A rental firm supplies packing halls with help for seasonal peaks. It needs a palletizing cell: a collaborative robot arm, standing between two pallets, takes closed cartons from the customer's conveyor and stacks one pallet while the other is changed.

Each cell moves to a new site every few months. Pallet trucks bump it, strangers operate it, and whatever hangs loose on the arm gets torn off. The firm's own technicians must be able to replace a failed joint drive on site within half a day. A stop or a power cut must neither let the arm sink nor drop a box.

Halls are dusty, at 5 to 40 °C, and the cells are wiped wet. Floors are concrete and may be drilled. Pallets come in from one end. The conveyor ends at the other, within 1.1 m of the arm's base axis.

The arm must also fit the firm's existing stands (six M10 on a 210 mm circle, two 8 mm pins) and tools (ISO 9409-1-80-6-M8).

| Target | Value |
|---|---|
| Volume | 120 cells a year |
| Cost | €45,000 a cell to build; €100,000 of tooling in all |
| Box | 20 kg; 400 × 300 to 600 × 400 mm |
| Pace | 10 boxes a minute |
| Tool speed | 2 m/s at most |
| Pallets | two, 1,200 × 800 mm, at most 900 mm apart |
| Top of stack | 2.0 m above the floor |
| Mass of the cell | 250 kg at most |
| Mains | 230 V, 750 W |
| Air | 6 bar, 130 l/min at most |
| Arm's protection | IP54 |
| Shove on whatever locates the pallets | 1 kN sideways, anywhere |

# The design

### What the far corner asks

Each pallet starts 388 mm from the column's middle. The smallest carton in the far corner then has its centre 1.12 m from the base axis. The cups must work from about 0.3 m (top of the first layer) to 2.15 m (top layer, with clearance).

I allow 24 kg for box, gripper and tool flange, 6 kg for the wrists, 8 kg for the forearm and 30 kg for the upper arm with its joints. The shoulder then carries:

- at the corner: (24 × 1.10 + 6 × 1.0 + 8 × 0.9 + 30 × 0.4) × 9.81 ≈ 505 N·m
- at full stretch, 1.75 m: about 730 N·m

The shoulder's brake slips at 12 N·m × 100 = 1,200 N·m. Everything below the shoulder is sized for that.

### Main choices

| Choice | Taken | Rejected | Why it loses |
|---|---|---|---|
| Height | 1.75 m arm on a fixed column | 1.3 m arm on a lift | At the corner it covers 1.28 m of the 1.85 m needed, so it needs a 0.57 m lift: a seventh guided and braked axis |
| Footing | Anchored | Ballasted | 730 / (9.81 × 0.213 m to the jacks) = 350 kg in all, box included, just to balance the arm at rest: over the limit |
| Grip | Suction from above | Side clamps | They need a gap beside every box |
| Lines | Through hollow joints | Outside the arm | They get torn off |
| Castings | Sand | Die | Nine shapes, each needing a die, for 120 a year |

With links of 862 and 729 mm, the wrist at the corner can move √(1,591² − 943²) = 1,281 mm up or down from the shoulder. The cups hang 248 mm below the wrist. A shoulder 1,476 mm up centres this range on the work: the cups reach from the floor to 2.5 m. That puts the arm's mounting face at 1,240 mm.

### Six drives from three gear sizes

All gears are 100:1 strain wave sets. Lasting torque is motor torque × 100 × 0.65.

| Axis | Weight asks, N·m | Motor, lasting | Joint, rated / peak | Brake |
|---|---|---|---|---|
| Base | none | 455 | 450 / 738 | 800 |
| Shoulder | 505 | 520 | 480 / 738 | 1,200 |
| Elbow | 300 | 280 | 280 / 433 | 480 |
| Wrist 1 | 45, tool down | 81 | 52 / 107 | 100 |
| Wrists 2, 3 | little, tool down | 81 | 52 / 107 | 100 |

Shoulder and elbow pass their rated figures only while loaded. With the empty return, the shoulder averages √((505² + 290²) / 2) ≈ 410 N·m and the elbow about 230. A size 32 gear at the shoulder would fail: its peak is 433 N·m.

At 1.12 m, 2 m/s is 102°/s, so 120°/s at the base is enough. The base's crossed roller bearing takes the 1,200 N·m as a tipping moment. It is made to order, and its maker must confirm that load.

### Drives that come out whole

Gear, motor, brake, encoders and board form one cartridge, pushed into its housing from the output side and screwed there. A lid at the back gives access to the plugs. Links join by spigots with radial screws under rubber bands.

One Ø6 air hose and three bus wires run through the joints, with a rotary elbow for the hose in each. The lined output tubes leave 24 mm free in the large joints. The bus is 48 V, fused at 15 A lasting: 720 W.

Each seam has an O-ring, each output a lip seal and each lid a foam gasket. Boards pass their heat through pads to the end cap and housing.

### Column and plinth

The column is a 160 mm square aluminium profile, 1,113 mm long. Counting only the 4 mm skin behind its slots, I = (136⁴ − 128⁴) / 12 = 6.1 × 10⁶ mm⁴, and 1,200 N·m gives about 13 MPa. A welded steel box would need machined ends and added fixings; the profile already has screw ports, slots and room for the cable.

The cabinet stands in line with the column, so it adds nothing to the gap between the pallets. Hollow levelling screws let the anchors pass through them.

### Twenty cups on two circuits

The 230 × 376 mm gripper fits on the smallest box, so all its cups land. They hold 20 × 66 = 1,320 N. A 20 kg box with a further 1 g asks 392 N. If one half fails, the other pulls 107 mm off the box's centre, and its inner cups would have to carry 39 + 99 = 138 N each: it can't be trusted with a moving box, nor with one at rest (69 N). Each circuit must be centred on the box instead: 392 / 10 = 39 N a cup, for a costlier plate. This is missed so far: chambers that join cups at both ends of the plate, past the way to the gripper's screws, have to be worked out. Each half has its own ejector at 55 l/min; a third would exceed the air limit.

Feed valves stay open without current and blow-off valves stay shut, so a stop keeps the vacuum.

### Guides that meet pallet trucks

The guides are 8 mm stainless angles, 90 mm high. In 5 mm sheet, a 1 kN shove at the top edge would spread at 45° and give 3F/t² = 120 MPa. At a free end it spreads one way only: 240 MPa, over the steel's yield of about 210. Where one anchor takes the whole shove, the foot would yield too: 90 N·m through some 52 mm of width beside the hole gives 415 MPa. In 8 mm the free end sees 240 × (5 / 8)² = 94 MPa and the foot 415 × (5 / 8)² = 162 MPa, for about 11 kg more.

### Materials and processes at 120 a year

| Pieces | Material | Process | What it asks of the shape |
|---|---|---|---|
| Joint housings, elbow bend, arm tubes | Aluminium A356 | Sand casting, machining | 4 to 6 mm walls, stock on bores |
| Plinth, guides, cabinet shells, pendant stand | Stainless 304 | Laser, folding; welding for plinth and guides | Open folds; the deep stand is made in halves |
| Posts, top rail, mounting plate | Galvanised DX51D | Laser, folding | As above |
| Column | 6063-T6 | Sawn profile | Threads in the ends |
| Arm adapter; column foot | S355; S235 | Laser, drilling, zinc | Flat plates |
| Gear cases, output flanges | 7075-T6 | Turning | Round |
| Stator carriers, end caps, arm foot, tool end | 6061-T6 | Turning, some milling | Round |
| Gripper hood and plate | 6061-T6 | Milling | Two set-ups for the plate; the hood's side holes need more |
| Rotor shafts; output tubes | Stainless 303; 42CrMo4 | Turning; shafts ground | Seats ground in one holding |
| Lids, pendant shells, cable liners | PA12 | Powder printing | No draft; undercuts are free |
| Bands; gaskets | EPDM; foam | Cut from tube; laser | Plain rings and frames |

Gears, motors, bearings, brakes, encoders, force sensor, cups, ejectors, control box and pendant screen are bought.

### Building and service

1. Build each cartridge on the bench and push it into its housing.
2. Weld the plinth; fit column, adapter, frame and controls.
3. Build the arm outward from its foot, stretching a band over each seam once it is screwed; then thread and tie the lines and snap on the lids.
4. Leak-test the gripper, then fit it with four screws and one connector.
5. On site, level, anchor, set the scanners' fields and test the stops.

### Against the brief

| Target | Verdict |
|---|---|
| 20 kg box | Not shown: at 1.12 m the shoulder motor has only 3% in hand, on masses that I allowed, and the cycle's 410 N·m leaves out acceleration; both have to be worked out from the model. The elbow's can't hold a box for long with the forearm level (300 against 280 N·m). Farther out the controller must slow down |
| Box sizes | Met: all cups land on 400 × 300 |
| 10 a minute | To be tested. To the far corner, two 1.9 m moves with half-second ramps take 2.9 s of the 6 s; they take longer when the scanners slow the arm, so the pace must also be tested while the other pallet is changed |
| 2 m/s | Limited by the controller; to be tested. A person struck by box, gripper and wrists, 24 + 6 kg at 2 m/s, meets 60 J: safety scanners must slow or stop the arm when someone comes near, with fields that still let the other pallet be changed. This protection is missed so far: the scanners' type, places and fields have to be worked out |
| Pallet gap | Met: 776 mm |
| Conveyor within 1.1 m | Met for reach: a 600 mm carton lying lengthwise at the conveyor's end has its centre up to 1.4 m out, where the cups serve from 0.25 to 2.2 m. That asks some 600 N·m of the shoulder, over its motor's lasting 520, so the pace must be tested from there |
| Moves between sites | Open: lifting points or a transport frame for the 222 kg aren't in the model yet |
| Stack 2.0 m | Met for reach, 2.5 m; paths round a full stack to be tested |
| 250 kg | Met: 222 kg, estimated, which leaves 28 kg for the scanners and all else that must still be added |
| 230 V, 750 W | To be tested; the arm must average below its 720 W fuse, as the controls need power too |
| Air | Met: 110 l/min while gripping, 2 × 60 = 120 while letting go; the pressure left at the ejectors, after the long hose, is to be tested |
| Stop and power cut | Brakes hold 1.6 times the weight at shoulder and elbow; box retention to be tested. If the hall's compressor stops too, only the non-return valves keep the vacuum, and cartons leak: an air reservoir must be sized and added |
| IP54 | To be tested. Left open, the tool flange's 0.4 mm gap and its six M8 holes beside the gripper's coupling would miss it: a soft lip that barely loads the force sensor closes the gap, and set screws close the holes. The cabinet draws unfiltered air: it still needs filters, and covers against wet wiping |
| 5 to 40 °C | To be tested; I estimate 105 °C at the wrists' power plugs, which bear 120 |
| 1 kN shove | Met in the steel: 94 MPa at the uprights' free ends and beside the light slots, 1,000 × 78 / 4 / (26 × 8² / 6) = 70 MPa in the strip above a slot, and 162 MPa in the foot at an anchor that takes the whole shove, against a yield of about 210. That anchor's pull, 90 / 0.021 = 4.3 kN, or 90 / 0.016 = 5.6 kN when the shove comes from the foot's side, must be checked against its rating in the hall's concrete |
| Drive swap in half a day | To be tested; bus wires must be unsoldered at one plug to draw them out |
| Nothing loose on the arm | Met; the pendant's 4 m cord still hangs on a cabinet hook |
| Stand and tool interfaces | Met: six M10 on 210 mm; six M8 on 80 mm, 50 mm recess, 8 mm pin. The firm must confirm where its stands' pins sit; I drew them on the bolt circle, at 30° and 210° |
| Cost and tooling | Not costed; both totals must be added up from quotes before release. Sand casting, printed covers, laser-cut sheet and the fixed column serve it |

One more trade-off: the wrists' plugs bear 30 A in bursts, while the arm's fuse allows 40 A for 2 s. Behind that fuse alone they could overheat, so their line has an electronic fuse of its own on the elbow's board, which cuts at 30 A; the pace must be tested with it. The arm's fuse stays as it is: a lift at 1.1 m and 2 m/s takes the shoulder 505 × (2 / 1.1) / (0.65 × 48) = 29 A before it accelerates.

The model that follows has neither the scanners nor the centred vacuum circuits, and no air reservoir, cabinet filters and covers, or lifting points. Settling them comes next; the release waits for them, as people could get hurt.

design.py (build123d, millimetres) builds the pieces and their assembly, and ends with product, the parts list, where each made piece names the folder of its shop programs. Its other words: bodies: what moves as one, the first standing still; joins: how the copies of a body hold; joints: a tree, each at 0 in the pose drawn; couples: gears, screws, belts and cables; cables: drawn only; order: each copy with the way it comes from, and how far; show: about six seconds of the product at work; stands: false if it is held, hung or bolted down; mounted: what a wall, door or bench holds; yearly: how many are made in a year; spec: the ratings, loads, sizes and flows of such a product; drives: what moves each axis; tools: tool points with their payload; unit: two parts of one bought reducer or screw; tolerances: datums, sizes and fits that matter, by piece. Part 1 of 5:

FILE: design.py
"""Cobot palletizing cell: a six-axis arm with a vacuum gripper on a fixed column, between two pallet guides."""

import math
from functools import cache

from build123d import *


# ---------------------------------------------------------------- axes and pose
FOOT_Z = 1240  # the arm's mounting face
SHOULDER_UP, UPPER_ARM, FOREARM = 236.3, 862, 728.7
UPPER_SIDE, FORE_SIDE, WRIST_SIDE = 260, 43, 201  # beside the base axis
WRIST_OUT, TOOL_DOWN = 159.3, 154.3
SWING, LEAN, FOLD, TWIST = -15.6, 22.7, 113, -2  # base, shoulder from upright, elbow, tool
PAYLOAD = 20

# ---------------------------------------------------------------- fits and standard parts
EDGE = 0.5  # lead-in on every turned edge
SLIP, SPIGOT_PLAY = 0.04, 0.02  # play of a pilot, a dowel or a bonded ring, and of a spigot in its socket
DOWEL_SLOT = 0.5  # a dowel beside a pilot only clocks, so its mate is a radial slot, this much longer than wide
SEAT, BEARING_FIT, SEAL_FIT = 0.02, 0.01, 0.3  # interference of a pin or register, of a bearing's pressed ring, and of a lip seal's rubber rim
NEST_FIT = {42: 0.025, 32: 0.025, 21: 0.02}  # interference of the output tube's bearing in the rotor shaft, by diameter: its outer ring turns, and stainless steel grows more than the ring
BEARING_PLAY, PASTE = 0.02, 0.15  # play of a bearing's sliding ring, and of a seat that is filled with heat paste
SPLINE_FIT, LENGTH_BAND = 0.03, 0.05  # interference of the circular spline in its recesses; plus or minus on the lengths that place rotor and encoders
STATOR_BOND, ROTOR_BOND = 0.05, 0.03  # play for the retaining compound
WAVE_H, WAVES, FLOAT = 1.5, 4, 0.5  # the fitted spring behind a rotor's loose bearing; the end play of the output tube's bearing
CORD, CRUSH, SPIGOT_SHORT = 2, 2.65, 0.5  # an O-ring is crushed by a fifth between a socket's corner and a chamfer with this leg; a tube ends so far short of that corner
SEAM = 0.5  # between two links that turn
PITCH = {3: 0.5, 4: 0.7, 5: 0.8, 6: 1, 8: 1.25, 10: 1.5, 12: 1.75}
CLEAR = {3: 3.4, 4: 4.5, 5: 5.5, 6: 6.6, 8: 9, 10: 11, 12: 13.5}
COUNTERBORE = {3: 6, 4: 8, 5: 9.5, 6: 11, 8: 15, 10: 18, 12: 20}
CAP_HEAD = {3: 5.5, 4: 7, 5: 8.5, 6: 10, 8: 13, 10: 16, 12: 18}  # ISO 4762
BUTTON_HEAD = {3: 5.7, 4: 7.6, 5: 9.5, 6: 10.5, 8: 14}  # ISO 7380
NUT, LOCK_NUT = {6: (10, 5.2)}, {4: (7, 3.2, 5)}  # ISO 4032 and ISO 10511: across flats, height of the hexagon, and with the nylon ring
SUNK_HEAD = 2.24  # ISO 10642, times d
KEY = {3: 2.5, 4: 3, 5: 4, 6: 5, 8: 6, 10: 8, 12: 10}
SUNK = 0.3  # a countersunk head lies so far under a round face
CLINCH_HOLE, CLINCH_D, CLINCH_H, CLINCH_SHANK = 5.4, 7.9, 2, 0.9  # M4
G_EIGHTH, G_PITCH, G_LENGTH = 9.73, 0.907, 6  # ISO 228 G1/8
GLAND, HOSE = 16, 6
BEARINGS = {(50, 65, 7): ("61810", 52), (40, 52, 7): ("61808", 33), (30, 42, 7): ("61806", 26), (25, 32, 4): ("61705", 7), (15, 21, 4): ("61702", 4)}  # name, grams

# ---------------------------------------------------------------- joints
RATIO, SPLINE_SCREWS, BOSS_SCREWS = 100, 12, 8
REGISTER = 2  # depth of the recesses that centre the gear's rings
PCB_T, STANDOFF_H, STANDOFF_STUD, STANDOFF_BORE, STANDOFF_AF = 1.6, 6, 6, 4.5, 5.5
POST_ANGLES, CAP_ANGLES, HEAD_SPAN = (45, 135, 225, 315), (90, 210, 330), 110
CAP_SCREW, CAP_RIM, CAP_THREAD, BOARD_SCREW = (3, 8), 9, 7, (3, 5)
CAP_TAPER = (114, 15)  # the long joint's end cap clears the lip of its hand hole: diameter at the top, and length
BRAKE_RIM, BRAKE_RIM_T, BRAKE_ANGLES, BRAKE_AIR, DISC_PLAY = 5, 3, (30, 150, 270), 0.1, 0.1
RETAINER_T, RETAINER_SIZES, RETAINER_SCREWS, NIP = 2, (-3, 9, 16), 3, 0.2  # bore, bolt circle and rim, over the front bearing's diameter; that bearing stands so far out of its seat
JOURNAL_SHORT, COLLAR_T = 0.3, 1.5  # the front journal is shorter than its ring, so that the wave generator stops on the ring; the collar for the magnets
LEAD_NOTCH, READER = 12, (5, 4, 1)  # the way for the motor's and the brake's leads; a read head's sensor
READ_GAP, RING_ROOM = 0.4, 0.5  # from sensor to encoder ring; a ring can slide so far each way before it is bonded
TIE_W, HOSE_TIE_W, TIE_T, TIE_BITE, TIE_UP = 2.5, 4.8, 1, 0.2, 2  # cable ties: the one on the hose is wide, so as not to kink it; the other's height over a board
SLEEVE_FLARE, SLEEVE_SLIT = 1.2, 0.5  # a wire sleeve's ends are so much larger than its tube's bore
UNION_D, UNION_UP, UNION_ARM, UNION_SPINDLE = 11, 10, (10, 18), (9, 6)  # the hose's rotary elbow, from the board's top
LINER_T, LINER_RIM, CLIP_START, CLIP_END, CLIP_BARB = 1.5, 1, 7, 15, 0.6
HEAT_BLOCK, HEAT_AT, HEAT_SCREWS, HEAT_SCREW, GAP_PAD_T = 24, 32, [(40, 7), (40, -7)], (3, 10), 2  # under the large board's bridge
WRIST_PAD, WRIST_PAD_AT = (10, 20, 9), -27  # between the small board and its end cap
BAND_T, BAND_UNDER = 1.5, 0.8
STOCK, CORE_PRINT = 2.5, 30  # on castings


class Size:
    """One size of joint. z runs from the housing's mouth, on the output side, toward the lid.
    tight: the wave generator's interference. brake: diameter, length, N m and watts. wave: a wave spring's diameter, bore, thickness, free height and fitted force."""

    def __init__(self, **sizes):
        self.__dict__.update(sizes)
        self.given, self.plain = sizes, self
        self.r = self.d / 2
        self.socket = self.band + 2  # depth of the socket that takes a spigot
        self.land_d = self.bearing_d - 2 * self.seal_w  # where the lip seal runs
        self.z_bearing = self.seal_w + 0.5
        self.z_case = self.z_bearing + self.bearing_w
        self.z_seat = self.z_case + self.flange_t
        self.z_spline = self.z_case + self.cup_l
        self.z_carrier = self.z_spline + self.spline_w
        self.z_front = self.z_carrier + 2
        self.z_web = self.z_front + self.rotor_bearing[2]
        self.z_stack = self.z_web + 1 + self.turns
        self.z_coil = self.z_stack + self.stack + self.turns
        self.z_magnets = self.z_stack + self.stack + 1
        self.z_brake = self.z_magnets + 1
        self.z_disc = self.z_brake + self.disc_t
        self.z_back = self.z_brake + self.brake[1]
        self.z_cap = self.z_back - self.brake_recess
        self.z_rear = self.z_back + 0.5
        self.z_lip = self.z_rear + self.rotor_bearing[2]
        self.z_shaft = self.z_lip + 4
        self.z_ring = self.z_shaft + 3
        self.z_head = self.z_ring + READ_GAP + READER[2]
        self.z_board = self.z_head + PCB_T + STANDOFF_H
        self.z_plate = self.z_bearing - self.plate_t
        self.z_case_screw = self.z_bearing + self.case_screw[0] + 0.5
        self.z_spline_screw = self.z_web - 0.5 - self.spline_screw[1]
        self.z_retainer_screw = max(self.z_carrier + 1 + SUNK, self.z_web + RETAINER_T - self.retainer_screw[1])
        self.z_clamp, self.clamp_d = self.z_case + self.boss_t + self.clamp_t, self.boss_pcd + CAP_HEAD[self.boss_screw[0]] + 2
        self.case_thread = self.z_case_screw + self.case_screw[1] - self.z_seat + 2 * PITCH[self.case_screw[0]]
        self.carrier_d, self.cap_d, self.hub_d = self.pilot - 1, self.stator_d + 1, self.rotor_bearing[0] - 1
        self.pin_depth = self.seam_pin[1] - self.seam_pin[0] + 0.3
        self.flats, self.brake_rim = self.rotor_bearing[0] + 1, self.brake[0] + 2 * BRAKE_RIM
        self.case_dowel_out, self.out_dowel_out = self.dowel[1] / 2 + 1, self.dowel[1] / 2 - 2  # how far they stand out of housing and output flange
        self.boss_dowel_out = self.boss_t - 0.5

    def lengthened(self, **sizes):
        """The same joint with a longer motor and brake, which reaches deeper into its end cap; gear, carrier and encoders are the plain size's."""
        longer = Size(**{**self.given, **sizes})
        longer.plain = self
        return longer


class Rear:
    """Encoders and drive board behind a motor. shaft, side: where the bus's plus, minus and data leads meet their sockets."""

    def __init__(self, **sizes):
        self.__dict__.update(sizes)


WIDE = Rear(name="large", output_ring=50, motor_ring=68, post_r=45, board_d=104, board_bore=26, cable=3.2, wire=2.6, phase_pitch=8, phase_y=0, lead_hole=3, plug_up=4, hose_drop=52,
            shaft=((-9, -20.4), (-9, -27.6), (-20, 16)), side=((46, -23.3), (46, -16.1), (46, 17)), brake_plug=(44.5, -17), pad="Gap pad")
NARROW = Rear(name="small", output_ring=28, motor_ring=41, post_r=28.5, board_d=68, board_bore=20, cable=2.4, wire=1.8, phase_pitch=4, phase_y=4.5, lead_hole=1.6, plug_up=2.6, hose_drop=25,
              shaft=((-21, 6), (-26, 6), (1, 24)), side=((26.5, -6.5), (26.5, -11.5), (9, -27.5)), brake_plug=(27, -9), pad="Wrist gap pad")
DATA_CABLE = 2.4
XT30_PLUG, WRIST_TIE_AT = 16, 56  # a cable's power plug, from its tip in the small board's socket to its solder cups; the tie on the hose lies beyond it, so far from the joint's axis

LARGE = Size(
    name="40", d=174, wall=6, corner=8, band=14, spigot=160, rim=10, seam_screw=(5, 16), seam_screws=16, seam_at=7.9, seam_pin=(4, 10), dowel=(6, 16),
    seal_w=6, bearing_d=164, bearing_w=24, race_d=122, case_pcd=151, case_screw=(6, 35), case_screws=12, ring_end=86,
    pilot=140, flange_t=6, register=134, out_pcd=96, out_screw=(8, 25), out_screws=10, plate_t=11,
    spline_d=135, spline_w=17, spline_pcd=120, spline_screw=(6, 40), cup_l=28.5, pitch_d=101.6,
    boss_d=64, boss_t=5, boss_bore=32, boss_pcd=50, boss_screw=(10, 25), boss_dowel_pcd=54, clamp_t=6, tube_bore=25, sleeve_t=0.5, tight=0.06,
    stator_d=130, stack=28, turns=6.5, gap_d=100, rotor_bore=72, slots=24, poles=28, lead=5,
    rotor_bearing=(50, 65, 7), retainer_screw=(3, 10), tube_bearing=(30, 42, 7), wave=(64.5, 58, 0.5, 3, 56), rear=WIDE,
    brake=(100, 16, 8, 15), brake_hub=55, brake_recess=6, disc_t=3, brake_screw=(3, 20),
    gear_nm=345, rated=450, peak=738, motor_nm=7, amps=53, rpm=2000,
    grams=dict(spline=850, flexspline=230, generator=385, outer=1500, inner=1800, stator=1280, rotor=710, brake=510, disc=30))
# The shoulder bears the arm's weight. Its brake holds 1.6 times that of 20 kg at full reach, and slips at 12 N m, which keeps a stop within the gear's momentary 1400 N m.
LONG = LARGE.lengthened(name="40 long", stack=32, motor_nm=8, rated=480, brake=(100, 22, 12, 20), brake_recess=16, grams={**LARGE.grams, "stator": 1415, "rotor": 805, "brake": 720})
MEDIUM = Size(
    name="32", d=150, wall=5, corner=8, band=13, spigot=138, rim=9, seam_screw=(4, 12), seam_screws=16, seam_at=8, seam_pin=(4, 10), dowel=(5, 16),
    seal_w=6, bearing_d=142, bearing_w=22, race_d=104, case_pcd=131, case_screw=(5, 30), case_screws=12, ring_end=76.5,
    pilot=122, flange_t=5, register=116, out_pcd=82, out_screw=(6, 20), out_screws=10, plate_t=10,
    spline_d=110, spline_w=14, spline_pcd=100, spline_screw=(5, 35), cup_l=24, pitch_d=81.3,
    boss_d=52, boss_t=4, boss_bore=26, boss_pcd=40, boss_screw=(8, 25), boss_dowel_pcd=44, clamp_t=5, tube_bore=21, sleeve_t=0.5, tight=0.05,
    stator_d=115, stack=25, turns=6.5, gap_d=87, rotor_bore=72, slots=24, poles=28, lead=4.5,
    rotor_bearing=(40, 52, 7), retainer_screw=(3, 10), tube_bearing=(25, 32, 4), wave=(51.6, 47, 0.45, 2.8, 48), rear=WIDE,
    brake=(87, 16, 4.8, 15), brake_hub=45, brake_recess=3, disc_t=3, brake_screw=(3, 20),
    gear_nm=178, rated=280, peak=433, motor_nm=4.3, amps=39, rpm=2500,
    grams=dict(spline=445, flexspline=130, generator=190, outer=1130, inner=1220, stator=920, rotor=367, brake=405, disc=25))
SMALL = Size(
    name="20", d=100, wall=4, corner=5, band=9, spigot=90, rim=6.5, seam_screw=(3, 10), seam_screws=10, seam_at=5.1, seam_pin=(3, 8), dowel=(3, 10),
    seal_w=5, bearing_d=92, bearing_w=14, race_d=62, case_pcd=84, case_screw=(3, 20), case_screws=8, ring_end=35,
    pilot=78, flange_t=3, register=72, out_pcd=48, out_screw=(4, 16), out_screws=8, plate_t=8,
    spline_d=70, spline_w=7.5, spline_pcd=62, spline_screw=(3, 25), cup_l=21.5, pitch_d=50.8,
    boss_d=32, boss_t=3, boss_bore=16, boss_pcd=24, boss_screw=(5, 16), boss_dowel_pcd=27, clamp_t=3, tube_bore=13, sleeve_t=0.25, tight=0.03,
    stator_d=70, stack=18, turns=4.5, gap_d=51, rotor_bore=40, slots=18, poles=20, lead=3,
    rotor_bearing=(25, 32, 4), retainer_screw=(3, 6), tube_bearing=(15, 21, 4), wave=(31.6, 28.5, 0.25, 2.4, 17), rear=NARROW,
    brake=(52, 12, 1, 8), brake_hub=28, brake_recess=1.5, disc_t=2, brake_screw=(3, 16),
    gear_nm=52, rated=52, peak=107, motor_nm=1.25, amps=14, rpm=3500,
    grams=dict(spline=98, flexspline=42, generator=70, outer=370, inner=285, stator=270, rotor=112, brake=105, disc=5))


class Housing:
    """A cast knee. The other link's axis crosses at z = cross, and its socket ends at x = port.
    With top, the housing is a tee under a flat, slanting lid; else its outer corner is a domed lid."""

    def __init__(self, size, cross, port, top=None, slant=0, blend=0, edge=0, mouth_band=0):
        self.size, self.cross, self.port, self.mouth_band = size, cross, port, mouth_band
        self.top, self.slant, self.blend, self.edge = top, slant, blend, edge


BASE_MOUTH, SHOULDER_MOUTH, ELBOW_MOUTH, WRIST_CROSS = 126, 136, 140, 92
BASE = Housing(LARGE, SHOULDER_UP - BASE_MOUTH, SHOULDER_MOUTH - SEAM, top=185, slant=18, blend=11, edge=5)
SHOULDER = Housing(LARGE, UPPER_SIDE - SHOULDER_MOUTH, 125)
ELBOW = Housing(MEDIUM, UPPER_SIDE - ELBOW_MOUTH, 109)
BEND = Housing(MEDIUM, ELBOW_MOUTH - SEAM - FORE_SIDE, 107)
WRIST_1 = Housing(SMALL, WRIST_CROSS, 79)
WRIST_2 = Housing(SMALL, WRIST_CROSS, WRIST_SIDE - FORE_SIDE - WRIST_CROSS - SEAM)
WRIST_3 = Housing(SMALL, WRIST_CROSS, WRIST_OUT - WRIST_CROSS - SEAM, top=137, slant=20, blend=5, edge=3, mouth_band=12)
KNEE_FULLNESS, KNEE_SECTIONS = 4.4, 10
SADDLE_UP, SADDLE_R = 0.565, 2.6  # the domed lids' seat, in radii of the housing
OPENING, OPENING_FLAT, OPENING_R = (1.84, 1.28), 0.4, 0.5  # likewise: a hand hole with six round corners, which leaves the gasket a land all round
GASKET_OVAL, HOOK_W = (0.98, 0.72), 0.1  # likewise; a barb follows the corner at each end of a flat
LID_T, LID_SKIN, LID_LIP, FLAT_LID_T, FLAT_LID_LIP, GASKET_T, SQUEEZE = 2.5, 1.2, 4, 3, 5.5, 2, 0.7
HOOK_T, HOOK_PLAY, BARB, BARB_L, BARB_BACK, HOOK_ROOT, HOOK_FREE = 1, 0.2, 0.7, 2.2, 60, 4.5, 7  # a barb's back is a ramp, so that the lid can be prised off
CATCH, FLAT_CATCH, CATCH_DEPTH, CATCH_CUTTER = 3.2, 8.5, 1.5, (20, 4)  # the milled faces that the barbs catch on
SKIRT_ARC, SKIRT_NOTCH = 284, {LARGE: (0, -3, 28), MEDIUM: (0, -2, 26), SMALL: (5, -1.5, 8)}  # where the lids' skirts are open over end cap and board: x, z and width

# ---------------------------------------------------------------- arm tubes, foot, tool end
TUBE_WALL = 4
UPPER_COLLAR, UPPER_FLARE, UPPER_NECK = 25, (168, 55, 150), (115, 210)  # from the shoulder's socket: (d, length, radius), (length, radius)
FORE_COLLAR, FORE_FLARE, FORE_NECK = 18, (139, 48, 200), (121, 112, 290)
FOOT_D, FOOT_RIM, FOOT_NECK_D, FOOT_NECK_Z, FOOT_CURVE = 245, 24, 176, 80, 130
FOOT_PCD, FOOT_BOLTS, FOOT_BOLT, FOOT_PIN, PIN_ANGLES = 210, 6, (10, 30), (8, 20), (30, 210)
POCKET_D, POCKET_Z, POCKET_FLARE, BOLT_SEAT = 28, 32, 22, 20
FOOT_CAVITY, FOOT_BORE = (176, 42), 150
BRIDGE, BRIDGE_FIX, BRIDGE_SCREW, BRIDGE_GLAND = (174, 36, 6), 81, (4, 16), 13  # across the foot's bore, with a gland each for the arm's cable and hose
LIGHT_Z, LIGHT_H, LIGHT_WALL, BASE_BAND = 84, 21.5, 2.3, 20
LED_D, LED_W, LED_T, LED_HOLE = 163, 10, 2, 4
TOOL_Z = WRIST_CROSS - TOOL_DOWN
FLANGE_LIP, FLANGE_T, TOOL_WALL, TOOL_GAP = 6, 18, 4, 0.4
FLANGE_REBATE, HOLE_PLUG = (97, 2.5), (8, 10)  # diameter and depth of the seat for the seal that closes that gap; a set screw in each ISO hole, which comes out for other tools
ISO_PCD, ISO_THREAD, ISO_HOLES, ISO_RECESS, ISO_PIN = 80, 8, 6, (50, 6), (8, 8)  # ISO 9409-1-80-6-M8
SENSOR_Z, SENSOR_D, SENSOR_RIM, SENSOR_HUB, SENSOR_BORE = -18, 86, 8, 50, 20
SENSOR_PCD, SENSOR_SCREW, HUB_PCD, HUB_SCREW, SENSOR_SCREWS, TOOL_CAVITY = 74, (4, 16), 36, (5, 12), 6, 60
TOOL_SOCKET_Z = -37
TOOL_TIE_Z = -28  # in the force sensor's bore
COUPLING_D, COUPLING_H, COUPLING_PCD, COUPLING_BORE = 71, 25.5, 59, 20
COUPLING_SCREW, GRIPPER_SCREW, COUPLING_SCREWS, COUPLING_THREAD, COUPLING_PIN = (5, 25), (5, 16), 4, 11, (4, 10)
FLUTE_D, FLUTE_DEPTH, FLUTES, GRIPPER_PILOT, SET_SCREW, SET_SCREW_Z = 12, 1, 8, (30, 3), (5, 25), -15
MATE, MATE_NOSE, MATE_RIM, MATE_GAP = 20, (14, 8), (24, 2), 0.5  # the connector for air and current between coupling and gripper: the socket's length, the plug's nose and rim
MATE_KEY, MATE_KEY_AT, MATE_PLAY, NOSE_FLAT, SOCKET_STOP, SET_SCREW_SEAT = 6, 8.5, 0.1, 6, 16, 1  # the round keyway of both halves; the bore of the shoulder behind the socket
GRIPPER_PIN, GRIPPER_PIN_AT, GRIPPER_PIN_OUT = (5, 16), 21, 10  # it clocks the gripper before the plug's nose enters

# ---------------------------------------------------------------- gripper; z = 0 is the top of its housing
HOOD_X, HOOD_Y, HOOD_H, HOOD_R, HOOD_EDGE = 152, 290, 28.5, 10, 2
WAIST_X, WAIST_MOUTH, WAIST_FLOOR = 94, 84, 60
BAY_X, BAY_Y, BAY_AT, BAY_R, HOOD_SKIN, HUB_SKIN, PASSAGE_X = 136, 93, 93.5, 10, 3, 7, 82
PLATE_X, PLATE_Y, PLATE_H, PLATE_R = 230, 376, 20, 16
PLATE_WALL, PLATE_SKIN, LEDGE, LEDGE_SCREW, CUP_PLATE_T, CUP_PLATE_IN = 4, 3, 12, 4.5, 4, 5
PLATE_GASKET_T, GASKET_REBATE, BONDED_SEAL, PORT_RING, PORT_GROOVE = 1.5, (4.5, 1), (4.5, 7, 1), (10, 1.5), (9.2, 13, 1.15)  # the rebate stops the foam at two thirds
WELL, KEY_HOLE = 66, 10  # the open room between the vacuum chambers, and the key's way through it to the gripper's four screws
MARK_YS, MARK_D, MARK_DEPTH = (-100, 0, 100), 2, 0.3  # on the plate's long sides
CUP_D, CUP_H, CUP_BORE, CUP_HEX, CUP_HEX_H = 50, 25, 5, 14, 5
RESTRICTOR = (0.8, 1.5)  # in each cup's fitting: an open cup leaks 5 l/min, and a chamber with six open cups keeps 60 kPa
CUPS = [(sx * x, sy * y) for x, y in ((30, 54), (88, 54), (59, 107), (30, 160), (88, 160)) for sx in (1, -1) for sy in (1, -1)]
HOOD_SCREWS = [(sx * (BAY_X / 2 + 4), sy * y) for y in (70, 125) for sx in (1, -1) for sy in (1, -1)]
LEDGE_X, LEDGE_Y = (size / 2 - PLATE_WALL - LEDGE_SCREW for size in (PLATE_X, PLATE_Y))
CUP_PLATE_SCREWS = [(sx * x, sy * y) for x, y in ((LEDGE_X, 108), (59, LEDGE_Y), (59, WELL / 2 + LEDGE_SCREW)) for sx in (1, -1) for sy in (1, -1)]
HOOD_SCREW, CUP_PLATE_SCREW, EJECTOR_THREAD = (4, 10), (3, 10), 7.5
EJECTOR, EJECTOR_AT, EJECTOR_FIX, EJECTOR_PORT = (90, 30, 20), 89, 35, 8
BLOW_OFF, BLOW_OFF_AT, BLOW_OFF_Z, GALLERY, GALLERY_PITCH = (24, 15, 9), 18, 15, 2.5, 16  # the valve that lets a box go, and its two ways in the ejector
LENS_AT, LENS_D, INLET_Z, INLET_THREAD, INLET_IN = 112, 12, -16, (12, 1), 16
VENT_D, VENT_YS, MANIFOLD, HOSE_BEND = 5, (84, 98, 112), (11, 16), 18
PLATE_Z = -HOOD_H - PLATE_H
CUP_Z = PLATE_Z + CUP_PLATE_IN
LEDGE_Z = CUP_Z + CUP_PLATE_T

# ---------------------------------------------------------------- plinth, column, cabinet
PLINTH_X, PLINTH_Y, PLINTH_TOP, PLINTH_MID, PLINTH_AIR = 512, 813, 97, -217.5, 2
HEAVY_T, HEAVY_R = 5, 6.5  # sheet and inside radius of the plinth; the reflector tabs are of the same sheet
CORNER_X, CORNER_Y, CORNER_HOLE = 213, 367, 42
CORNER, CORNER_Z, CORNER_T, JACK_D, JACK_PITCH, JACK_H, ANCHOR_D = 70, 8, 12, 24, 1.5, 40, 12
JACK_NUT, FLOOR_PLATE = (38, 8), (60, 5)  # a levelling screw's lock nut, and the plate that it stands on
SEAT_X, SEAT_Y, SEAT_T, RIB_T, RIB_H, RIB_YS = 280, 210, 20, 8, 70, (-400, -109, 109)
BLOCK, BLOCK_T, BLOCK_PITCH, BLOCK_Z, BLOCK_YS, BLOCK_THREAD = 56, 15, 28, 53, (-381, -5), 8
SIDE_HOLE, SIDE_HOLE_Y, SIDE_HOLE_Z = 18, -48, 36
SUPPLY_HOLE, GLAND_XS, GLAND_Z = (-100, 136, 32), (-145, -115, -85, -55, -175), 40
COLUMN, COLUMN_R, SLOT_AT, SLOT_W, SLOT_LIP, SLOT_ROOM, SLOT_DEPTH = 160, 4, (-60, -20, 20, 60), 8, 4.5, 20, 12
COLUMN_VOID, PORT_BOSS, COLUMN_THREAD, COLUMN_HOLE, CABLE_Z = 128, 22, 32, 25, 625  # the arm's plug passes the hole
TAIL, TAIL_AT, HOSE_AT = 10, -4, 6  # the arm's cable, and the heights of cable and hose in that hole
PORT_AT = SLOT_AT[-1]
COLUMN_PORTS = [(x, y) for x in SLOT_AT for y in SLOT_AT if PORT_AT in (abs(x), abs(y))]
COLUMN_SCREWS = [(x, y) for x, y in COLUMN_PORTS if abs(x) != abs(y)]
COLUMN_SCREW, SEAT_SCREW, GUSSET_SCREW = (12, 35), (12, 45), (12, 50)
ADAPTER_D, ADAPTER_T, ADAPTER_BORE = 232, 10, 40
SEAT_BOLT_X, GUSSET, GUSSET_W, GUSSET_T, GUSSET_UP = 118, 58, 40, 8, 38
SEAT_BOLTS = [(x, y) for y in (0, -PORT_AT, PORT_AT) for x in (SEAT_BOLT_X, -SEAT_BOLT_X)]
COLUMN_Z = PLINTH_TOP + SEAT_T
COLUMN_L = FOOT_Z - ADAPTER_T - COLUMN_Z
CABINET_X, CABINET_Y, CABINET_TOP, SHELL_T, SHELL_GAP = 334, 755, 758, 1.5, 0.5
FRONT_Y, BACK_Y = PLINTH_MID - CABINET_Y / 2, PLINTH_MID + CABINET_Y / 2
PANEL_HOLE, LAMP_X, LAMP_Z, SWITCH_Z, TOP_HOLE = 22.5, 83, 609, 692, (-63, -111, 22)
LAMP, SWITCH, KNOB_H = (22, 38, 29, 25, 5), (22, 42, 28, 14, 1), 19  # barrel, depth behind, head, height in front, edge
LIGHT_T, LIGHT_R = 3, 4  # sheet and inside radius of frame, stand and covers
FRAME_W, FRAME_FOOT, FRAME_FIX_X, HOOK_ZS, LATCH_ZS = 100, 35, 32, (180, 430, 660), (150, 400, 650)
SHELL_DROP, STUD_PLAY, MAIN_SWITCH_Z = 15, 1, 700  # a shell drops so far into its front post's slots; the main switch is on the rear post
TOP_RAIL_X, TOP_RAIL_TAB, TOP_RAIL_ZS, TOP_RAIL_FIX, TOP_RAIL_SCREW = (-22, 43), 35, (692, 742), (703, 731), (8, 14)
FAN, FAN_T, FAN_FLANGE, FAN_PITCH, FAN_BORE, FAN_HUB, FAN_Z, FAN_SCREW = 80, 25, 4, 71.5, 76.4, 35, 590, (4, 12)
OUTLET_W, OUTLET_PITCH, OUTLET_FROM, AIR_INLET, AIR_INLET_AT = 4, 8, 5, (90, 24), (105, -575)  # the cooling air's way
STUD_D, STUD_HEAD, PANEL_SCREW, FLOOR_SCREW, SLOT_SCREW = 10, 16, (4, 8), (6, 8), (8, 18)
MOUNT_X, MOUNT_YS, MOUNT_TOP, MOUNT_FOOT, FOOT_FIX = -130, (-545, -115), 745, 32, 21
BOX, BOX_Y, BOX_FIX, BOX_SCREW = (254, 449, 460), -331.5, (180, 170), (6, 12)
RAIL_Y, RAIL_Z, RAIL_L, RAIL_FIX = -365, 690, 330, 155  # EN 60715 rail, 35 x 7.5
RAIL_UNITS = {"Mains terminals": (-490, 30, 45), "Circuit breaker": (-450, 36, 70), "Power supply": (-405, 40, 110),
              "Terminal strip": (-350, 60, 45), "Network switch": (-303, 30, 80), "Cell computer": (-250, 70, 105)}  # y, width, depth
RAIL_UNIT_H, EARTH_AT = 90, (-525, 590)
AIR_UNIT, AIR_UNIT_BODY, AIR_UNIT_FIX, AIR_UNIT_Z = (50, 50, 130), 76, 30, 275  # outside, on the back, where its bowl is seen and drained
LUG_D, LUG_T, LUG_L, LUG_BARREL, LOCK_WASHER_T = 11, 0.8, 20, 3.6, 0.7
EARTH_STUD, STUD_FLANGE, SHELL_EARTH, PLINTH_EARTH = (6, 12), (7.5, 1), (125, 565), (100, 130)  # ISO 13918 PT

# ---------------------------------------------------------------- pendant and its stand
STAND_X, STAND_W, STAND_YS, STAND_RIM, STAND_SILL, STAND_LIP = -52, 92, (-578, -430), 20, 30, 14
STAND_FIX, STAND_FIX_YS, TONGUE_W = 22, (-545, -485), 24
STAND_SCREWS = [(STAND_X + x, y) for x in (-STAND_FIX, STAND_FIX) for y in STAND_FIX_YS]
TONGUE_AT = (STAND_X + STAND_FIX, STAND_FIX_YS[0])  # the right shell reaches under the stand to this screw
CORD_HOOK_AT, CORD_HOOK_W, CORD_HOOK, CORD_HOOK_FIX = (-335, 600), 40, (75, 48, 25), (40, 62)  # on the left side: y and z of its shelf; its back, reach and lip
PENDANT_CORD, COIL_D, COIL_TURNS = 6, 280, 3  # 4 m of cord lie outside the cabinet
PEG_AT, PEG_W, PEG_H, PEG_NOSE, PEG_LEDGE, PEG_PLAY = (10, 105), 8, 7, 6, 3, 0.2  # four hooks that the pendant slides down under
PENDANT_AT, PENDANT_TILT = (STAND_X, -550, 860), 25  # the middle of the screen's lower edge
PENDANT_W, PENDANT_LOW, PENDANT_SIDE, PENDANT_HIGH, PENDANT_CREST, PENDANT_R = 292, -16, 177, 199, 150, 14
PENDANT_T, PENDANT_SPLIT, PENDANT_WALL, PENDANT_EDGE = 26, 14, 2.5, 6
SCREEN_W, SCREEN_H, SCREEN_RIM, SCREEN_T = 256, 160, 3, 12
STOP_AT, STOP, STOP_HEAD, POWER_AT, POWER = (-22, 180), (16, 19, 21, 5, 1), (28, 22), (20, 180), (12, 16, 15, 4, 1.5)
PENDANT_SCREWS = [(x, y) for x in (-137, 137) for y in (10, 155)] + [(x, 184) for x in (-60, 60)]
PENDANT_LEAD, PENDANT_SCREW, PENDANT_BOSS, PENDANT_SEAT = (8, 100), (2.9, 13), 7.5, 4
CORD_GRIP, CORD_GRIP_HEAD, CORD_GRIP_PANEL = (12, 10.8, 9.6), (15, 6.4), 2  # its hole, the flats and its tail
NUB_D, NUB_H = 18, 22  # on the middle of the lower edge
ENABLE_AT, ENABLE = ((110, 80), (-110, 80)), (16, 9, 22, 5, 1.5)  # an enabling switch under the fingers of each hand

# ---------------------------------------------------------------- pallet guides, as on the +x side
GUIDE_X, GUIDE_H, GUIDE_FOOT, GUIDE_KINK, GUIDE_END, GUIDE_R = 388, 90, 55, -329, 581, 10
GUIDE_T, GUIDE_BEND = 8, 10  # sheet and inside radius
FLARE_L, FLARE_ANGLE, STOP_L = 298, 8.5, 760
SIGHT_AT, SIGHT_L, SIGHT_W, SIGHT_Z = 100, 78, 26, 51  # the slots for the light barrier, from the corner
GUIDE_ANCHORS, STOP_ANCHORS, FLARE_ANCHOR, ANCHOR_IN = (-250, 250), (250, 680), 180, 34
COVER_W, COVER_LOW, COVER_BACK, EYE_BACK, TAB_W, TAB_OUT = 80, 18, 136, 60, 46, 193  # cover and tab keep clear of the guides' inside radius
EYE, REFLECTOR = (36, 20, 48), (40, 3)

UP = (Align.CENTER, Align.CENTER, Align.MIN)
DOWN = (Align.CENTER, Align.CENTER, Align.MAX)


# ================================================================ helpers
def cos(angle):
    return math.cos(math.radians(angle))


def sin(angle):
    return math.sin(math.radians(angle))


def circle_of(pcd, count, start=0):
    """The points of a bolt circle."""
    return [(pcd / 2 * cos(start + 360 * k / count), pcd / 2 * sin(start + 360 * k / count)) for k in range(count)]


def at_height(points, z, down=False):
    """Places at that height, whose z points up or down."""
    return [Pos(x, y, z) * Rot(180 if down else 0, 0, 0) for x, y in points]


def round_about(radius, z, angles):
    """Places on a cylinder, whose z points away from its axis."""
    return [Rot(0, 0, angle) * Pos(radius, 0, z) * Rot(0, 90, 0) for angle in angles]


def seam_angles(size):
    return [360 * (k + 0.5) / size.seam_screws for k in range(size.seam_screws)]


def between(pcd, count):
    """The place of a dowel, between the first two screws of a bolt circle."""
    return circle_of(pcd, 1, 180 / count)


def dowel_slot(j, pcd, count):
    """The plan of that dowel's mate."""
    with BuildSketch(mode=Mode.PRIVATE) as slot:
        with Locations(*between(pcd, count)):
            SlotCenterToCenter(DOWEL_SLOT, j.dowel[0] + SLIP, rotation=180 / count)
    return slot.sketch


def tap_drill(d):
    return round(d - PITCH[d] + 0.01, 1)


def drilled_depth(d, thread):
    return thread + 2 * PITCH[d]


def tapped(d, thread):
    """A blind thread at the current locations."""
    Cylinder(d / 2, thread, align=DOWN, mode=Mode.SUBTRACT)
    Cylinder(tap_drill(d) / 2, drilled_depth(d, thread), align=DOWN, mode=Mode.SUBTRACT)


def bored(d, depth):
    """A hole of that depth at the current locations."""
    Cylinder(d / 2, depth, align=DOWN, mode=Mode.SUBTRACT)


def countersunk(d, depth, sunk=0):
    """The hole for an ISO 10642 screw at the current locations."""
    mouth = SUNK_HEAD * d / 2 + sunk + 1
    with Locations((0, 0, 1)):
        bored(CLEAR[d], depth + 1)
        Cone(1, mouth, mouth - 1, align=DOWN, mode=Mode.SUBTRACT)


def broken(outline, edge=EDGE):
    """A turned outline of (d, z) or (d, z, radius of the arc that leads there), counter-clockwise, with its outer corners chamfered."""
    points = []
    for before, here, after in zip(outline[-1:] + outline[:-1], outline, outline[1:] + outline[:1]):
        a, b = (Vector((q[0] - p[0]) / 2, q[1] - p[1]) for p, q in ((before, here), (here, after)))
        if len(here) == len(after) == 2 and a.normalized().cross(b.normalized()).Z > 0.95:
            cut = min(edge, 0.4 * a.length, 0.4 * b.length)
            points += [(here[0] + 2 * step.X, here[1] + step.Y) for step in (-a.normalized() * cut, b.normalized() * cut)]
        else:
            points.append(here)
    return points


def section(outline, plane=Plane.XZ):
    """Half the section of a turned piece."""
    edges = []
    for a, b in zip(outline[-1:] + outline[:-1], outline):
        p, q = Vector(a[0] / 2, a[1]), Vector(b[0] / 2, b[1])
        if len(b) == 2:
            edges.append(Edge.make_line(p, q))
        else:
            rise = math.copysign(abs(b[2]) - math.sqrt(b[2] ** 2 - (q - p).length ** 2 / 4), b[2])
            edges.append(Edge.make_three_point_arc(p, (p + q) / 2 + (q - p).normalized().cross(Vector(0, 0, 1)) * rise, q))
    return plane * Face(Wire(edges))


def turned_back(outline):
    """The same points and arcs, from the last to the first."""
    return [(*here[:2], *(-radius for radius in after[2:])) for here, after in zip(outline, outline[1:] + [()])][::-1]


def sleeve(bore, d, z0, z1):
    """The outline of a plain ring."""
    return [(bore, z0), (d, z0), (d, z1), (bore, z1)]


def folded(plane, middle, t, r):
    """The section of a bent sheet, from the corners of its middle line."""
    with BuildSketch(mode=Mode.PRIVATE) as strip:
        with BuildLine():
            FilletPolyline(*middle, radius=r + t / 2)
        trace(line_width=t)
    return plane * strip.sketch


# ================================================================ drive cartridge: made pieces
def gear_case_outline(j):
    bore, rim = j.pitch_d + 2.7, j.z_spline + REGISTER
    return broken([(j.register - SEAT, j.z_case), (j.bearing_d - 1, j.z_case), (j.bearing_d - 1, j.z_seat), (j.pilot - SPIGOT_PLAY, j.z_seat), (j.pilot - SPIGOT_PLAY, rim),
                   (j.spline_d - SPLINE_FIT, rim), (j.spline_d - SPLINE_FIT, j.z_spline), (bore, j.z_spline), (bore, j.z_case + REGISTER), (j.register - SEAT, j.z_case + REGISTER)])


@cache
def make_gear_case(j):
    """Sets the circular spline behind the main bearing, and centres the cartridge in its housing."""
    with BuildPart() as case:
        revolve(section(gear_case_outline(j)), Axis.Z)
        with Locations(*at_height(circle_of(j.case_pcd, j.case_screws), j.z_case, down=True)):
            bored(CLEAR[j.case_screw[0]], j.flange_t)
        extrude(Pos(0, 0, j.z_case) * dowel_slot(j, j.case_pcd, j.case_screws), j.flange_t, mode=Mode.SUBTRACT)
        with Locations(*at_height(circle_of(j.spline_pcd, SPLINE_SCREWS), j.z_case, down=True)):
            bored(CLEAR[j.spline_screw[0]], j.cup_l)
            bored(COUNTERBORE[j.spline_screw[0]], j.z_spline_screw - j.z_case)
    return case.part


def stator_carrier_outline(j):
    """The large carriers give their heat to the housing through a land in its pilot bore; a wrist's 9 W go through the gear's ring."""
    front, rim, seat, coil_room = j.z_carrier - REGISTER, j.z_cap + CAP_RIM, j.rotor_bearing[1] - BEARING_FIT, j.stator_d - 2.5
    land = [(j.pilot - PASTE, front), (j.pilot - PASTE, j.ring_end), (j.carrier_d, j.ring_end + 2)] if j.ring_end > front else [(j.carrier_d, front)]
    return broken([(j.spline_d - SPLINE_FIT, front), *land, (j.carrier_d, rim), (j.cap_d, rim), (j.cap_d, j.z_cap), (j.stator_d + STATOR_BOND, j.z_cap),
                   (j.stator_d + STATOR_BOND, j.z_stack), (coil_room, j.z_stack), (coil_room, j.z_web - NIP), (seat, j.z_web - NIP), (seat, j.z_front), (seat - 2, j.z_front),
                   (seat - 2, j.z_carrier + 1), (j.pitch_d + 2, j.z_carrier + 1), (j.pitch_d + 2, j.z_carrier), (j.spline_d - SPLINE_FIT, j.z_carrier)])


def cap_screw_places(j):
    return round_about(j.carrier_d / 2, j.z_cap + CAP_RIM / 2, CAP_ANGLES)


def retainer_holes(j):
    return circle_of(j.rotor_bearing[1] + RETAINER_SIZES[1], RETAINER_SCREWS, 45)


@cache
def make_stator_carrier(j):
    with BuildPart() as carrier:
        revolve(section(stator_carrier_outline(j)), Axis.Z)
        with Locations(*at_height(circle_of(j.spline_pcd, SPLINE_SCREWS), j.z_carrier, down=True)):
            bored(j.spline_screw[0], j.z_web - j.z_carrier)  # tapped through
        with Locations(*cap_screw_places(j)):
            countersunk(CAP_SCREW[0], (j.carrier_d - j.cap_d) / 2 + 1, SUNK)
        with Locations(*at_height(retainer_holes(j), j.z_carrier + 1, down=True)):
            countersunk(j.retainer_screw[0], j.z_web - j.z_carrier, j.z_retainer_screw - j.z_carrier - 1)
    return carrier.part


@cache
def make_bearing_retainer(j):
    """Clamps the front bearing's outer ring in its seat. With the wave generator against the inner ring, the rotor is held both ways against the gear's thrust, 370 N at most."""
    bore, _, d = (j.rotor_bearing[1] + over for over in RETAINER_SIZES)
    with BuildPart() as retainer:
        with BuildSketch():
            Circle(d / 2)
            Circle(bore / 2, mode=Mode.SUBTRACT)
        extrude(amount=RETAINER_T)
        with Locations(*at_height(retainer_holes(j), RETAINER_T)):
            bored(j.retainer_screw[0], RETAINER_T)  # tapped through
    return retainer.part


def rotor_shaft_outline(j, stock=0):
    """stock: what the lathe leaves on the diameters of both journals and the wave generator's seat, which are ground in one holding."""
    journal, bore, nest, z_nest = j.rotor_bearing[0] + BEARING_FIT, j.tube_bearing[0] + 4, j.tube_bearing[1] - NEST_FIT[j.tube_bearing[1]], j.z_shaft - j.tube_bearing[2]
    hub, seat, collar, z_collar, z_journal = j.hub_d + j.tight, j.rotor_bore - ROTOR_BOND, j.rotor_bore + 4, j.z_stack - 1, j.z_front + JOURNAL_SHORT
    return broken([(bore, j.z_spline), (hub + stock, j.z_spline), (hub + stock, z_journal), (journal + stock, z_journal), (journal + stock, j.z_web), (journal + 2, j.z_web),
                   (journal + 2, z_collar - COLLAR_T), (collar, z_collar - COLLAR_T), (collar, z_collar), (seat, z_collar), (seat, j.z_magnets), (j.brake_hub, j.z_magnets), (j.brake_hub, j.z_rear),
                   (journal + stock, j.z_rear), (journal + stock, j.z_lip), (hub, j.z_lip), (hub, j.z_shaft), (nest, j.z_shaft), (nest, z_nest), (bore, z_nest)], EDGE * 0.6)


@cache
def make_rotor_shaft(j):
    """Hollow and stainless, so that little heat reaches the gear. Two flats drive the brake's disc."""
    with BuildPart() as shaft:
        revolve(section(rotor_shaft_outline(j)), Axis.Z)
        with Locations((0, 0, j.z_brake)):
            with PolarLocations(j.flats / 2, 2):
                Box(j.brake_hub, j.brake_hub, j.z_rear - j.z_brake, align=(Align.MIN, Align.CENTER, Align.MIN), mode=Mode.SUBTRACT)
    return shaft.part


def output_tube_outline(j):
    pilot, body, seat = j.boss_bore - SEAT, j.tube_bearing[0] + 0.3, j.tube_bearing[0] - BEARING_PLAY
    z_boss, z_seat = j.z_case + j.boss_t, j.z_shaft - j.tube_bearing[2] - FLOAT
    return broken([(j.tube_bore, j.z_plate), (pilot, j.z_plate), (pilot, z_boss), (j.clamp_d, z_boss), (j.clamp_d, j.z_clamp), (body, j.z_clamp),
                   (body, z_seat - 1), (seat, z_seat), (seat, j.z_ring), (j.tube_bore, j.z_ring)], EDGE * 0.6)


@cache
def make_output_tube(j):
    """Clamps the flexspline, keeps the cables off the rotor shaft, and takes the output's angle back to its encoder.
    Its steel is quenched and tempered to a yield of 650 MPa or more, for the 485 MPa under the screws' heads."""
    with BuildPart() as tube:
        revolve(section(output_tube_outline(j)), Axis.Z)
        with Locations(*at_height(circle_of(j.boss_pcd, BOSS_SCREWS), j.z_clamp)):
            bored(CLEAR[j.boss_screw[0]], j.clamp_t)
    return tube.part


def end_cap_outline(j):
    """The rear bearing slides in its seat, against a wave spring."""
    seat, recess, ring_room, z_wave = j.rotor_bearing[1] + BEARING_PLAY, j.brake_rim + SLIP, j.rear.motor_ring + 2, j.z_lip + WAVE_H
    top = [(j.cap_d - SLIP, j.z_head - CAP_TAPER[1]), (CAP_TAPER[0], j.z_head)] if j is LONG else [(j.cap_d - SLIP, j.z_head)]
    return broken([(recess, j.z_cap), (j.cap_d - SLIP, j.z_cap), *top, (ring_room, j.z_head), (ring_room, z_wave + 1), (j.wave[1], z_wave + 1),
                   (j.wave[1], z_wave), (seat, z_wave), (seat, j.z_back), (recess, j.z_back)], EDGE * 0.6)


def posts(rear):
    return circle_of(2 * rear.post_r, len(POST_ANGLES), POST_ANGLES[0])


def lead_radius(j):
    """Where the motor's leads pass the brake."""
    return (j.stator_d - j.lead) / 2 - 0.5


def lead_notch(j):
    """In the long joint it opens the brake's recess too."""
    start, corner = (j.brake[0] / 2 + 3, 4.5) if j is LONG else (lead_radius(j) - 3, 4)
    with BuildSketch(mode=Mode.PRIVATE) as notch:
        with Locations((start + LEAD_NOTCH, 0)):
            RectangleRounded(2 * LEAD_NOTCH, LEAD_NOTCH, corner)
    return notch.sketch


def brake_holes(j):
    return circle_of(j.brake_rim - BRAKE_RIM - 1, len(BRAKE_ANGLES), BRAKE_ANGLES[0])


def cap_threads(j):
    return posts(j.rear) + HEAT_SCREWS * (j.rear is WIDE)

@cache
def make_end_cap(j):
    """Carries the brake, the rear bearing and the boards."""
    with BuildPart() as cap:
        revolve(section(end_cap_outline(j)), Axis.Z)
        with Locations(*at_height(cap_threads(j), j.z_head)):
            tapped(BOARD_SCREW[0], CAP_THREAD)
        with Locations(*at_height(brake_holes(j), j.z_head)):
            countersunk(j.brake_screw[0], j.z_head - j.z_back, SUNK)
        extrude(Pos(0, 0, j.z_cap) * lead_notch(j), j.z_head - j.z_cap, mode=Mode.SUBTRACT)
        with Locations(*round_about(j.cap_d / 2, j.z_cap + CAP_RIM / 2, CAP_ANGLES)):
            tapped(CAP_SCREW[0], CAP_THREAD)
    return cap.part


def output_face(j):
    """What output flange and tool body share: the land for the seal, the face on the inner ring and the pilot bore."""
    return [(j.land_d, -SEAM), (j.land_d, j.z_bearing - 0.5), (j.race_d - 3, j.z_bearing - 0.5), (j.race_d - 3, j.z_bearing), (j.boss_bore, j.z_bearing), (j.boss_bore, j.z_plate)]


def output_flange_outline(j):
    end, recess = -SEAM - j.socket, j.spigot - 2 * j.rim
    return broken([(recess, end), (j.spigot - SPIGOT_PLAY - 2 * CRUSH, end), (j.spigot - SPIGOT_PLAY, end + CRUSH), (j.spigot - SPIGOT_PLAY, -SEAM), *output_face(j), (recess, j.z_plate)])


def spigot_holes(j, shoulder, way):
    """The threads in a spigot that runs from its shoulder along way * z."""
    return round_about(j.spigot / 2, shoulder + way * j.seam_at, seam_angles(j))


def spigot_pin(j, shoulder, way):
    """The pin that clocks it; it stands out by its own diameter."""
    return round_about(j.spigot / 2, shoulder + way * j.seam_pin[0], [0])[0]


def drill_spigot(j, shoulder, way):
    with Locations(*spigot_holes(j, shoulder, way)):
        bored(j.seam_screw[0], j.rim + 1)  # tapped through
    with Locations(spigot_pin(j, shoulder, way)):
        bored(j.seam_pin[0] - SEAT, j.pin_depth)


def drill_output(j):
    """The screws and the dowel on the main bearing's inner ring."""
    with Locations(*at_height(circle_of(j.out_pcd, j.out_screws), j.z_bearing)):
        bored(CLEAR[j.out_screw[0]], j.plate_t)
    with Locations(*at_height(between(j.out_pcd, j.out_screws), j.z_bearing)):
        bored(j.dowel[0] - SEAT, j.plate_t)


@cache
def make_output_flange(j):
    with BuildPart() as flange:
        revolve(section(output_flange_outline(j)), Axis.Z)
        drill_output(j)
        drill_spigot(j, -SEAM, -1)
    return flange.part


def phase_pads(rear):
    return [(rear.board_d / 2 - 4, rear.phase_y + k * rear.phase_pitch) for k in (-1, 0, 1)]


@cache
def make_drive_board(rear):
    with BuildPart() as board:
        with BuildSketch():
            Circle(rear.board_d / 2)
            Circle(rear.board_bore / 2, mode=Mode.SUBTRACT)
            with Locations(*posts(rear)):
                Circle(1.6, mode=Mode.SUBTRACT)
            with Locations(*phase_pads(rear)):  # the motor's leads are soldered in
                Circle(rear.lead_hole / 2, mode=Mode.SUBTRACT)
        extrude(amount=PCB_T)
    return board.part


@cache
def make_heat_block():
    """Leads the bridge's heat from the board's underside to the end cap, and so to the housing."""
    with BuildPart() as block:
        with BuildSketch():
            with Locations((HEAT_AT, 0)):
                RectangleRounded(HEAT_BLOCK + 2, HEAT_BLOCK, 2)
        extrude(amount=STANDOFF_H)
        with Locations(*at_height(HEAT_SCREWS, STANDOFF_H)):
            countersunk(HEAT_SCREW[0], STANDOFF_H, SUNK)
    return block.part


@cache
def make_cable_liner(rear):
    """Lines the board's bore for the bus's wires, and holds the hose's rotary elbow in a clip between its shoulder and its collar; z = 0 is the board's top."""
    d, rim, (arm, _) = rear.board_bore - 0.2, rear.board_bore + 2 * LINER_RIM, UNION_ARM
    bore = rear.board_bore - 2 * LINER_T
    with BuildPart() as liner:
        revolve(section(broken([(bore, -PCB_T - 1), (d, -PCB_T - 1), (d, 0), (rim, 0), (rim, LINER_T), (bore, LINER_T)])), Axis.Z)
        with Locations((bore / 2, 0, LINER_T - EDGE)):
            Box(LINER_T + LINER_RIM - EDGE, arm / 2, UNION_UP - arm / 2 - LINER_T, align=(Align.MIN, Align.CENTER, Align.MIN))
        with BuildSketch(Plane.YZ.offset(CLIP_START)):
            with Locations((0, UNION_UP)):
                Circle(arm / 2 + LINER_T)
                Circle(arm / 2, mode=Mode.SUBTRACT)
                Rectangle(arm - 2 * CLIP_BARB, arm, align=(Align.CENTER, Align.MIN), mode=Mode.SUBTRACT)
        extrude(amount=CLIP_END - CLIP_START)
    return liner.part


# ================================================================ drive cartridge: bought pieces
@cache
def make_gap_pad():
    """Drawn free; the board squeezes it by a fifth."""
    with BuildPart() as pad:
        with Locations((HEAT_AT, 0, STANDOFF_H)):
            Box(HEAT_BLOCK, HEAT_BLOCK, GAP_PAD_T, align=UP)
    return pad.part


@cache
def make_wrist_gap_pad():
    """Drawn free; the board squeezes it by a sixth."""
    with BuildPart() as pad:
        with Locations((WRIST_PAD_AT, 0)):
            Box(*WRIST_PAD, align=UP)
    return pad.part


@cache
def make_rotary_elbow():
    # Its spindle turns with the hose in the shaft; it is drawn fast to the body
    (spindle, down), (arm, reach) = UNION_SPINDLE, UNION_ARM
    with BuildPart() as elbow:
        revolve(section([(0, -down), (spindle, -down), (spindle, 2), (UNION_D, 2), (UNION_D, UNION_UP + 2), (UNION_D - 7, UNION_UP + UNION_D / 2, 3.5), (0, UNION_UP + UNION_D / 2)]), Axis.Z)
        with Locations(Pos(CLIP_START, 0, UNION_UP) * Rot(0, 90, 0)):
            Cylinder(UNION_D / 2 - 0.05, CLIP_START - 1, align=DOWN)
        with Locations(Pos(reach, 0, UNION_UP) * Rot(0, 90, 0)):
            Cylinder(arm / 2, reach, align=DOWN)
            Cylinder(UNION_D / 2, reach - CLIP_END, align=DOWN)
            bored(HOSE, reach / 2)
            bored(HOSE - 2, reach + 1)
        with Locations(*at_height([(0, 0)], -down, down=True)):
            bored(HOSE, reach / 2)
            bored(HOSE - 2.2, down + UNION_UP)
    return elbow.part


@cache
def make_wire_sleeve(j):
    """Lines the output tube, so that the wires slide on PTFE; it is slit, and rolled in to enter; its flared ends then spring out over the tube's."""
    d, bore, flare, low, high = j.tube_bore, j.tube_bore - 2 * j.sleeve_t, j.tube_bore + SLEEVE_FLARE, j.z_plate - j.sleeve_t, j.z_ring + j.sleeve_t
    with BuildPart() as lining:
        revolve(section([(bore, low), (flare, low), (flare, j.z_plate), (d, j.z_plate), (d, j.z_ring), (flare, j.z_ring), (flare, high), (bore, high)]), Axis.Z)
        with Locations((0, 0, low)):
            Box(flare, SLEEVE_SLIT, high - low, align=(Align.MAX, Align.CENTER, Align.MIN), mode=Mode.SUBTRACT)
    return lining.part


@cache
def make_cable_tie(rear, on_elbow):
    """Drawn tight round the bus's wires and the rotary elbow or the hose, with its tail cut off."""
    core, turn, width = (UNION_D, 285, TIE_W) if on_elbow else (HOSE - 2 * TIE_BITE, 180, HOSE_TIE_W)
    rounds = [((0, 0), core), *(((offset_at_elbow if on_elbow else offset_at_output)(rear, k), line_d(rear, k) - 2 * TIE_BITE) for k in range(len(BUS)))]
    with BuildPart() as tie:
        for grow, mode in ((TIE_T, Mode.ADD), (0, Mode.SUBTRACT)):
            with BuildSketch(Plane.XY.offset(0 if on_elbow else -width / 2)):
                for spot, d in rounds:
                    with Locations(spot):
                        Circle(d / 2 + grow)
                make_hull()
            extrude(amount=width, dir=(0, 0, 1), mode=mode)
        with Locations(Rot(0, 0, turn) * Pos(core / 2 + TIE_T / 2, 0, width / 2 if on_elbow else 0)):
            Box(3.5, 4.5, width + 0.8, align=(Align.MIN, Align.CENTER, Align.CENTER))  # its head
    return tie.part


@cache
def make_o_ring(middle, cord):
    with BuildPart() as ring:
        Torus(middle / 2, cord / 2)
    return ring.part


@cache
def make_main_bearing_outer(j):
    mid, vee, bore = j.z_bearing + j.bearing_w / 2, j.bearing_w / 4, j.race_d + 0.5
    with BuildPart() as ring:
        revolve(section(broken([(bore, j.z_bearing), (j.bearing_d - SLIP, j.z_bearing), (j.bearing_d - SLIP, j.z_case), (j.register, j.z_case), (j.register, j.z_case + 1.5),
                                (bore, j.z_case + 1.5), (bore, mid + vee), (bore + 2 * vee, mid), (bore, mid - vee)])), Axis.Z)
        with Locations(*at_height(circle_of(j.case_pcd, j.case_screws), j.z_bearing, down=True)):
            bored(CLEAR[j.case_screw[0]], j.bearing_w)
            bored(COUNTERBORE[j.case_screw[0]], j.z_case_screw - j.z_bearing)
        extrude(Pos(0, 0, j.z_case) * dowel_slot(j, j.case_pcd, j.case_screws), -j.dowel[1] / 2, mode=Mode.SUBTRACT)
    return ring.part


def boss_dowels(j):
    """Two holes between the boss's screws, which the gear's maker reams through flexspline and main bearing together."""
    return circle_of(j.boss_dowel_pcd, 2, 180 / BOSS_SCREWS)


@cache
def make_main_bearing_inner(j):
    # The row of crossed rollers is one ridge
    mid, vee = j.z_bearing + j.bearing_w / 2, j.bearing_w / 4
    with BuildPart() as ring:
        revolve(section([(j.boss_bore, j.z_bearing), (j.race_d, j.z_bearing), (j.race_d, mid - vee), (j.race_d + 2 * vee, mid), (j.race_d, mid + vee), (j.race_d, j.z_case), (j.boss_bore, j.z_case)]), Axis.Z)
        for pcd, count, (d, _) in ((j.out_pcd, j.out_screws, j.out_screw), (j.boss_pcd, BOSS_SCREWS, j.boss_screw)):
            with Locations(*at_height(circle_of(pcd, count), j.z_case)):
                bored(d, j.bearing_w)
        extrude(Pos(0, 0, j.z_bearing) * dowel_slot(j, j.out_pcd, j.out_screws), j.dowel[1] / 2, mode=Mode.SUBTRACT)
        with Locations(*at_height(boss_dowels(j), j.z_case)):
            bored(j.dowel[0] - SEAT, j.dowel[1] - j.boss_dowel_out + 1)
    return ring.part


@cache
def make_circular_spline(j):
    # The gear's fine teeth are smooth faces
    with BuildPart() as ring:
        revolve(section(broken(sleeve(j.pitch_d + 0.2, j.spline_d, j.z_spline, j.z_carrier))), Axis.Z)
        with Locations(*at_height(circle_of(j.spline_pcd, SPLINE_SCREWS), j.z_carrier)):
            bored(CLEAR[j.spline_screw[0]], j.spline_w)
    return ring.part


@cache
def make_flexspline(j):
    d, wall, floor = j.pitch_d - 0.2, 0.7, j.z_case + 0.8
    with BuildPart() as cup:
        revolve(section([(j.boss_bore, j.z_case), (j.boss_d, j.z_case), (j.boss_d, floor), (d - 6, floor), (d - 1, floor + 2.5), (d - 1, j.z_spline - 1), (d, j.z_spline), (d, j.z_carrier),
                         (d - 1 - 2 * wall, j.z_carrier), (d - 1 - 2 * wall, floor + 3), (d - 7, floor + wall), (j.boss_d, floor + wall), (j.boss_d, j.z_case + j.boss_t),
                         (j.boss_bore + 1, j.z_case + j.boss_t), (j.boss_bore, j.z_case + j.boss_t - 0.5)]), Axis.Z)
        with Locations(*at_height(circle_of(j.boss_pcd, BOSS_SCREWS), j.z_case + j.boss_t)):
            bored(CLEAR[j.boss_screw[0]], j.boss_t)
        with Locations(*at_height(boss_dowels(j), j.z_case + j.boss_t)):
            bored(j.dowel[0] - SEAT, j.boss_t)
    return cup.part


@cache
def make_wave_generator(j):
    # A hollow plug with its thin ball bearing, without the few tenths of its ellipse
    d, track, hub = j.pitch_d - 3, 0.82 * j.pitch_d, race(*j.rotor_bearing[:2])  # its hub bears on the front bearing's inner ring
    with BuildPart() as plug:
        revolve(section(broken([(j.hub_d, j.z_spline), (d, j.z_spline), (d, j.z_carrier), (hub, j.z_carrier), (hub, j.z_front), (j.hub_d, j.z_front)], 0.3)), Axis.Z)
        for z0, z1 in ((j.z_spline, j.z_spline + 1.5), (j.z_carrier - 1.5, j.z_carrier)):
            revolve(section(sleeve(track * 0.93, track * 1.07, z0, z1)), Axis.Z, mode=Mode.SUBTRACT)
    return plug.part
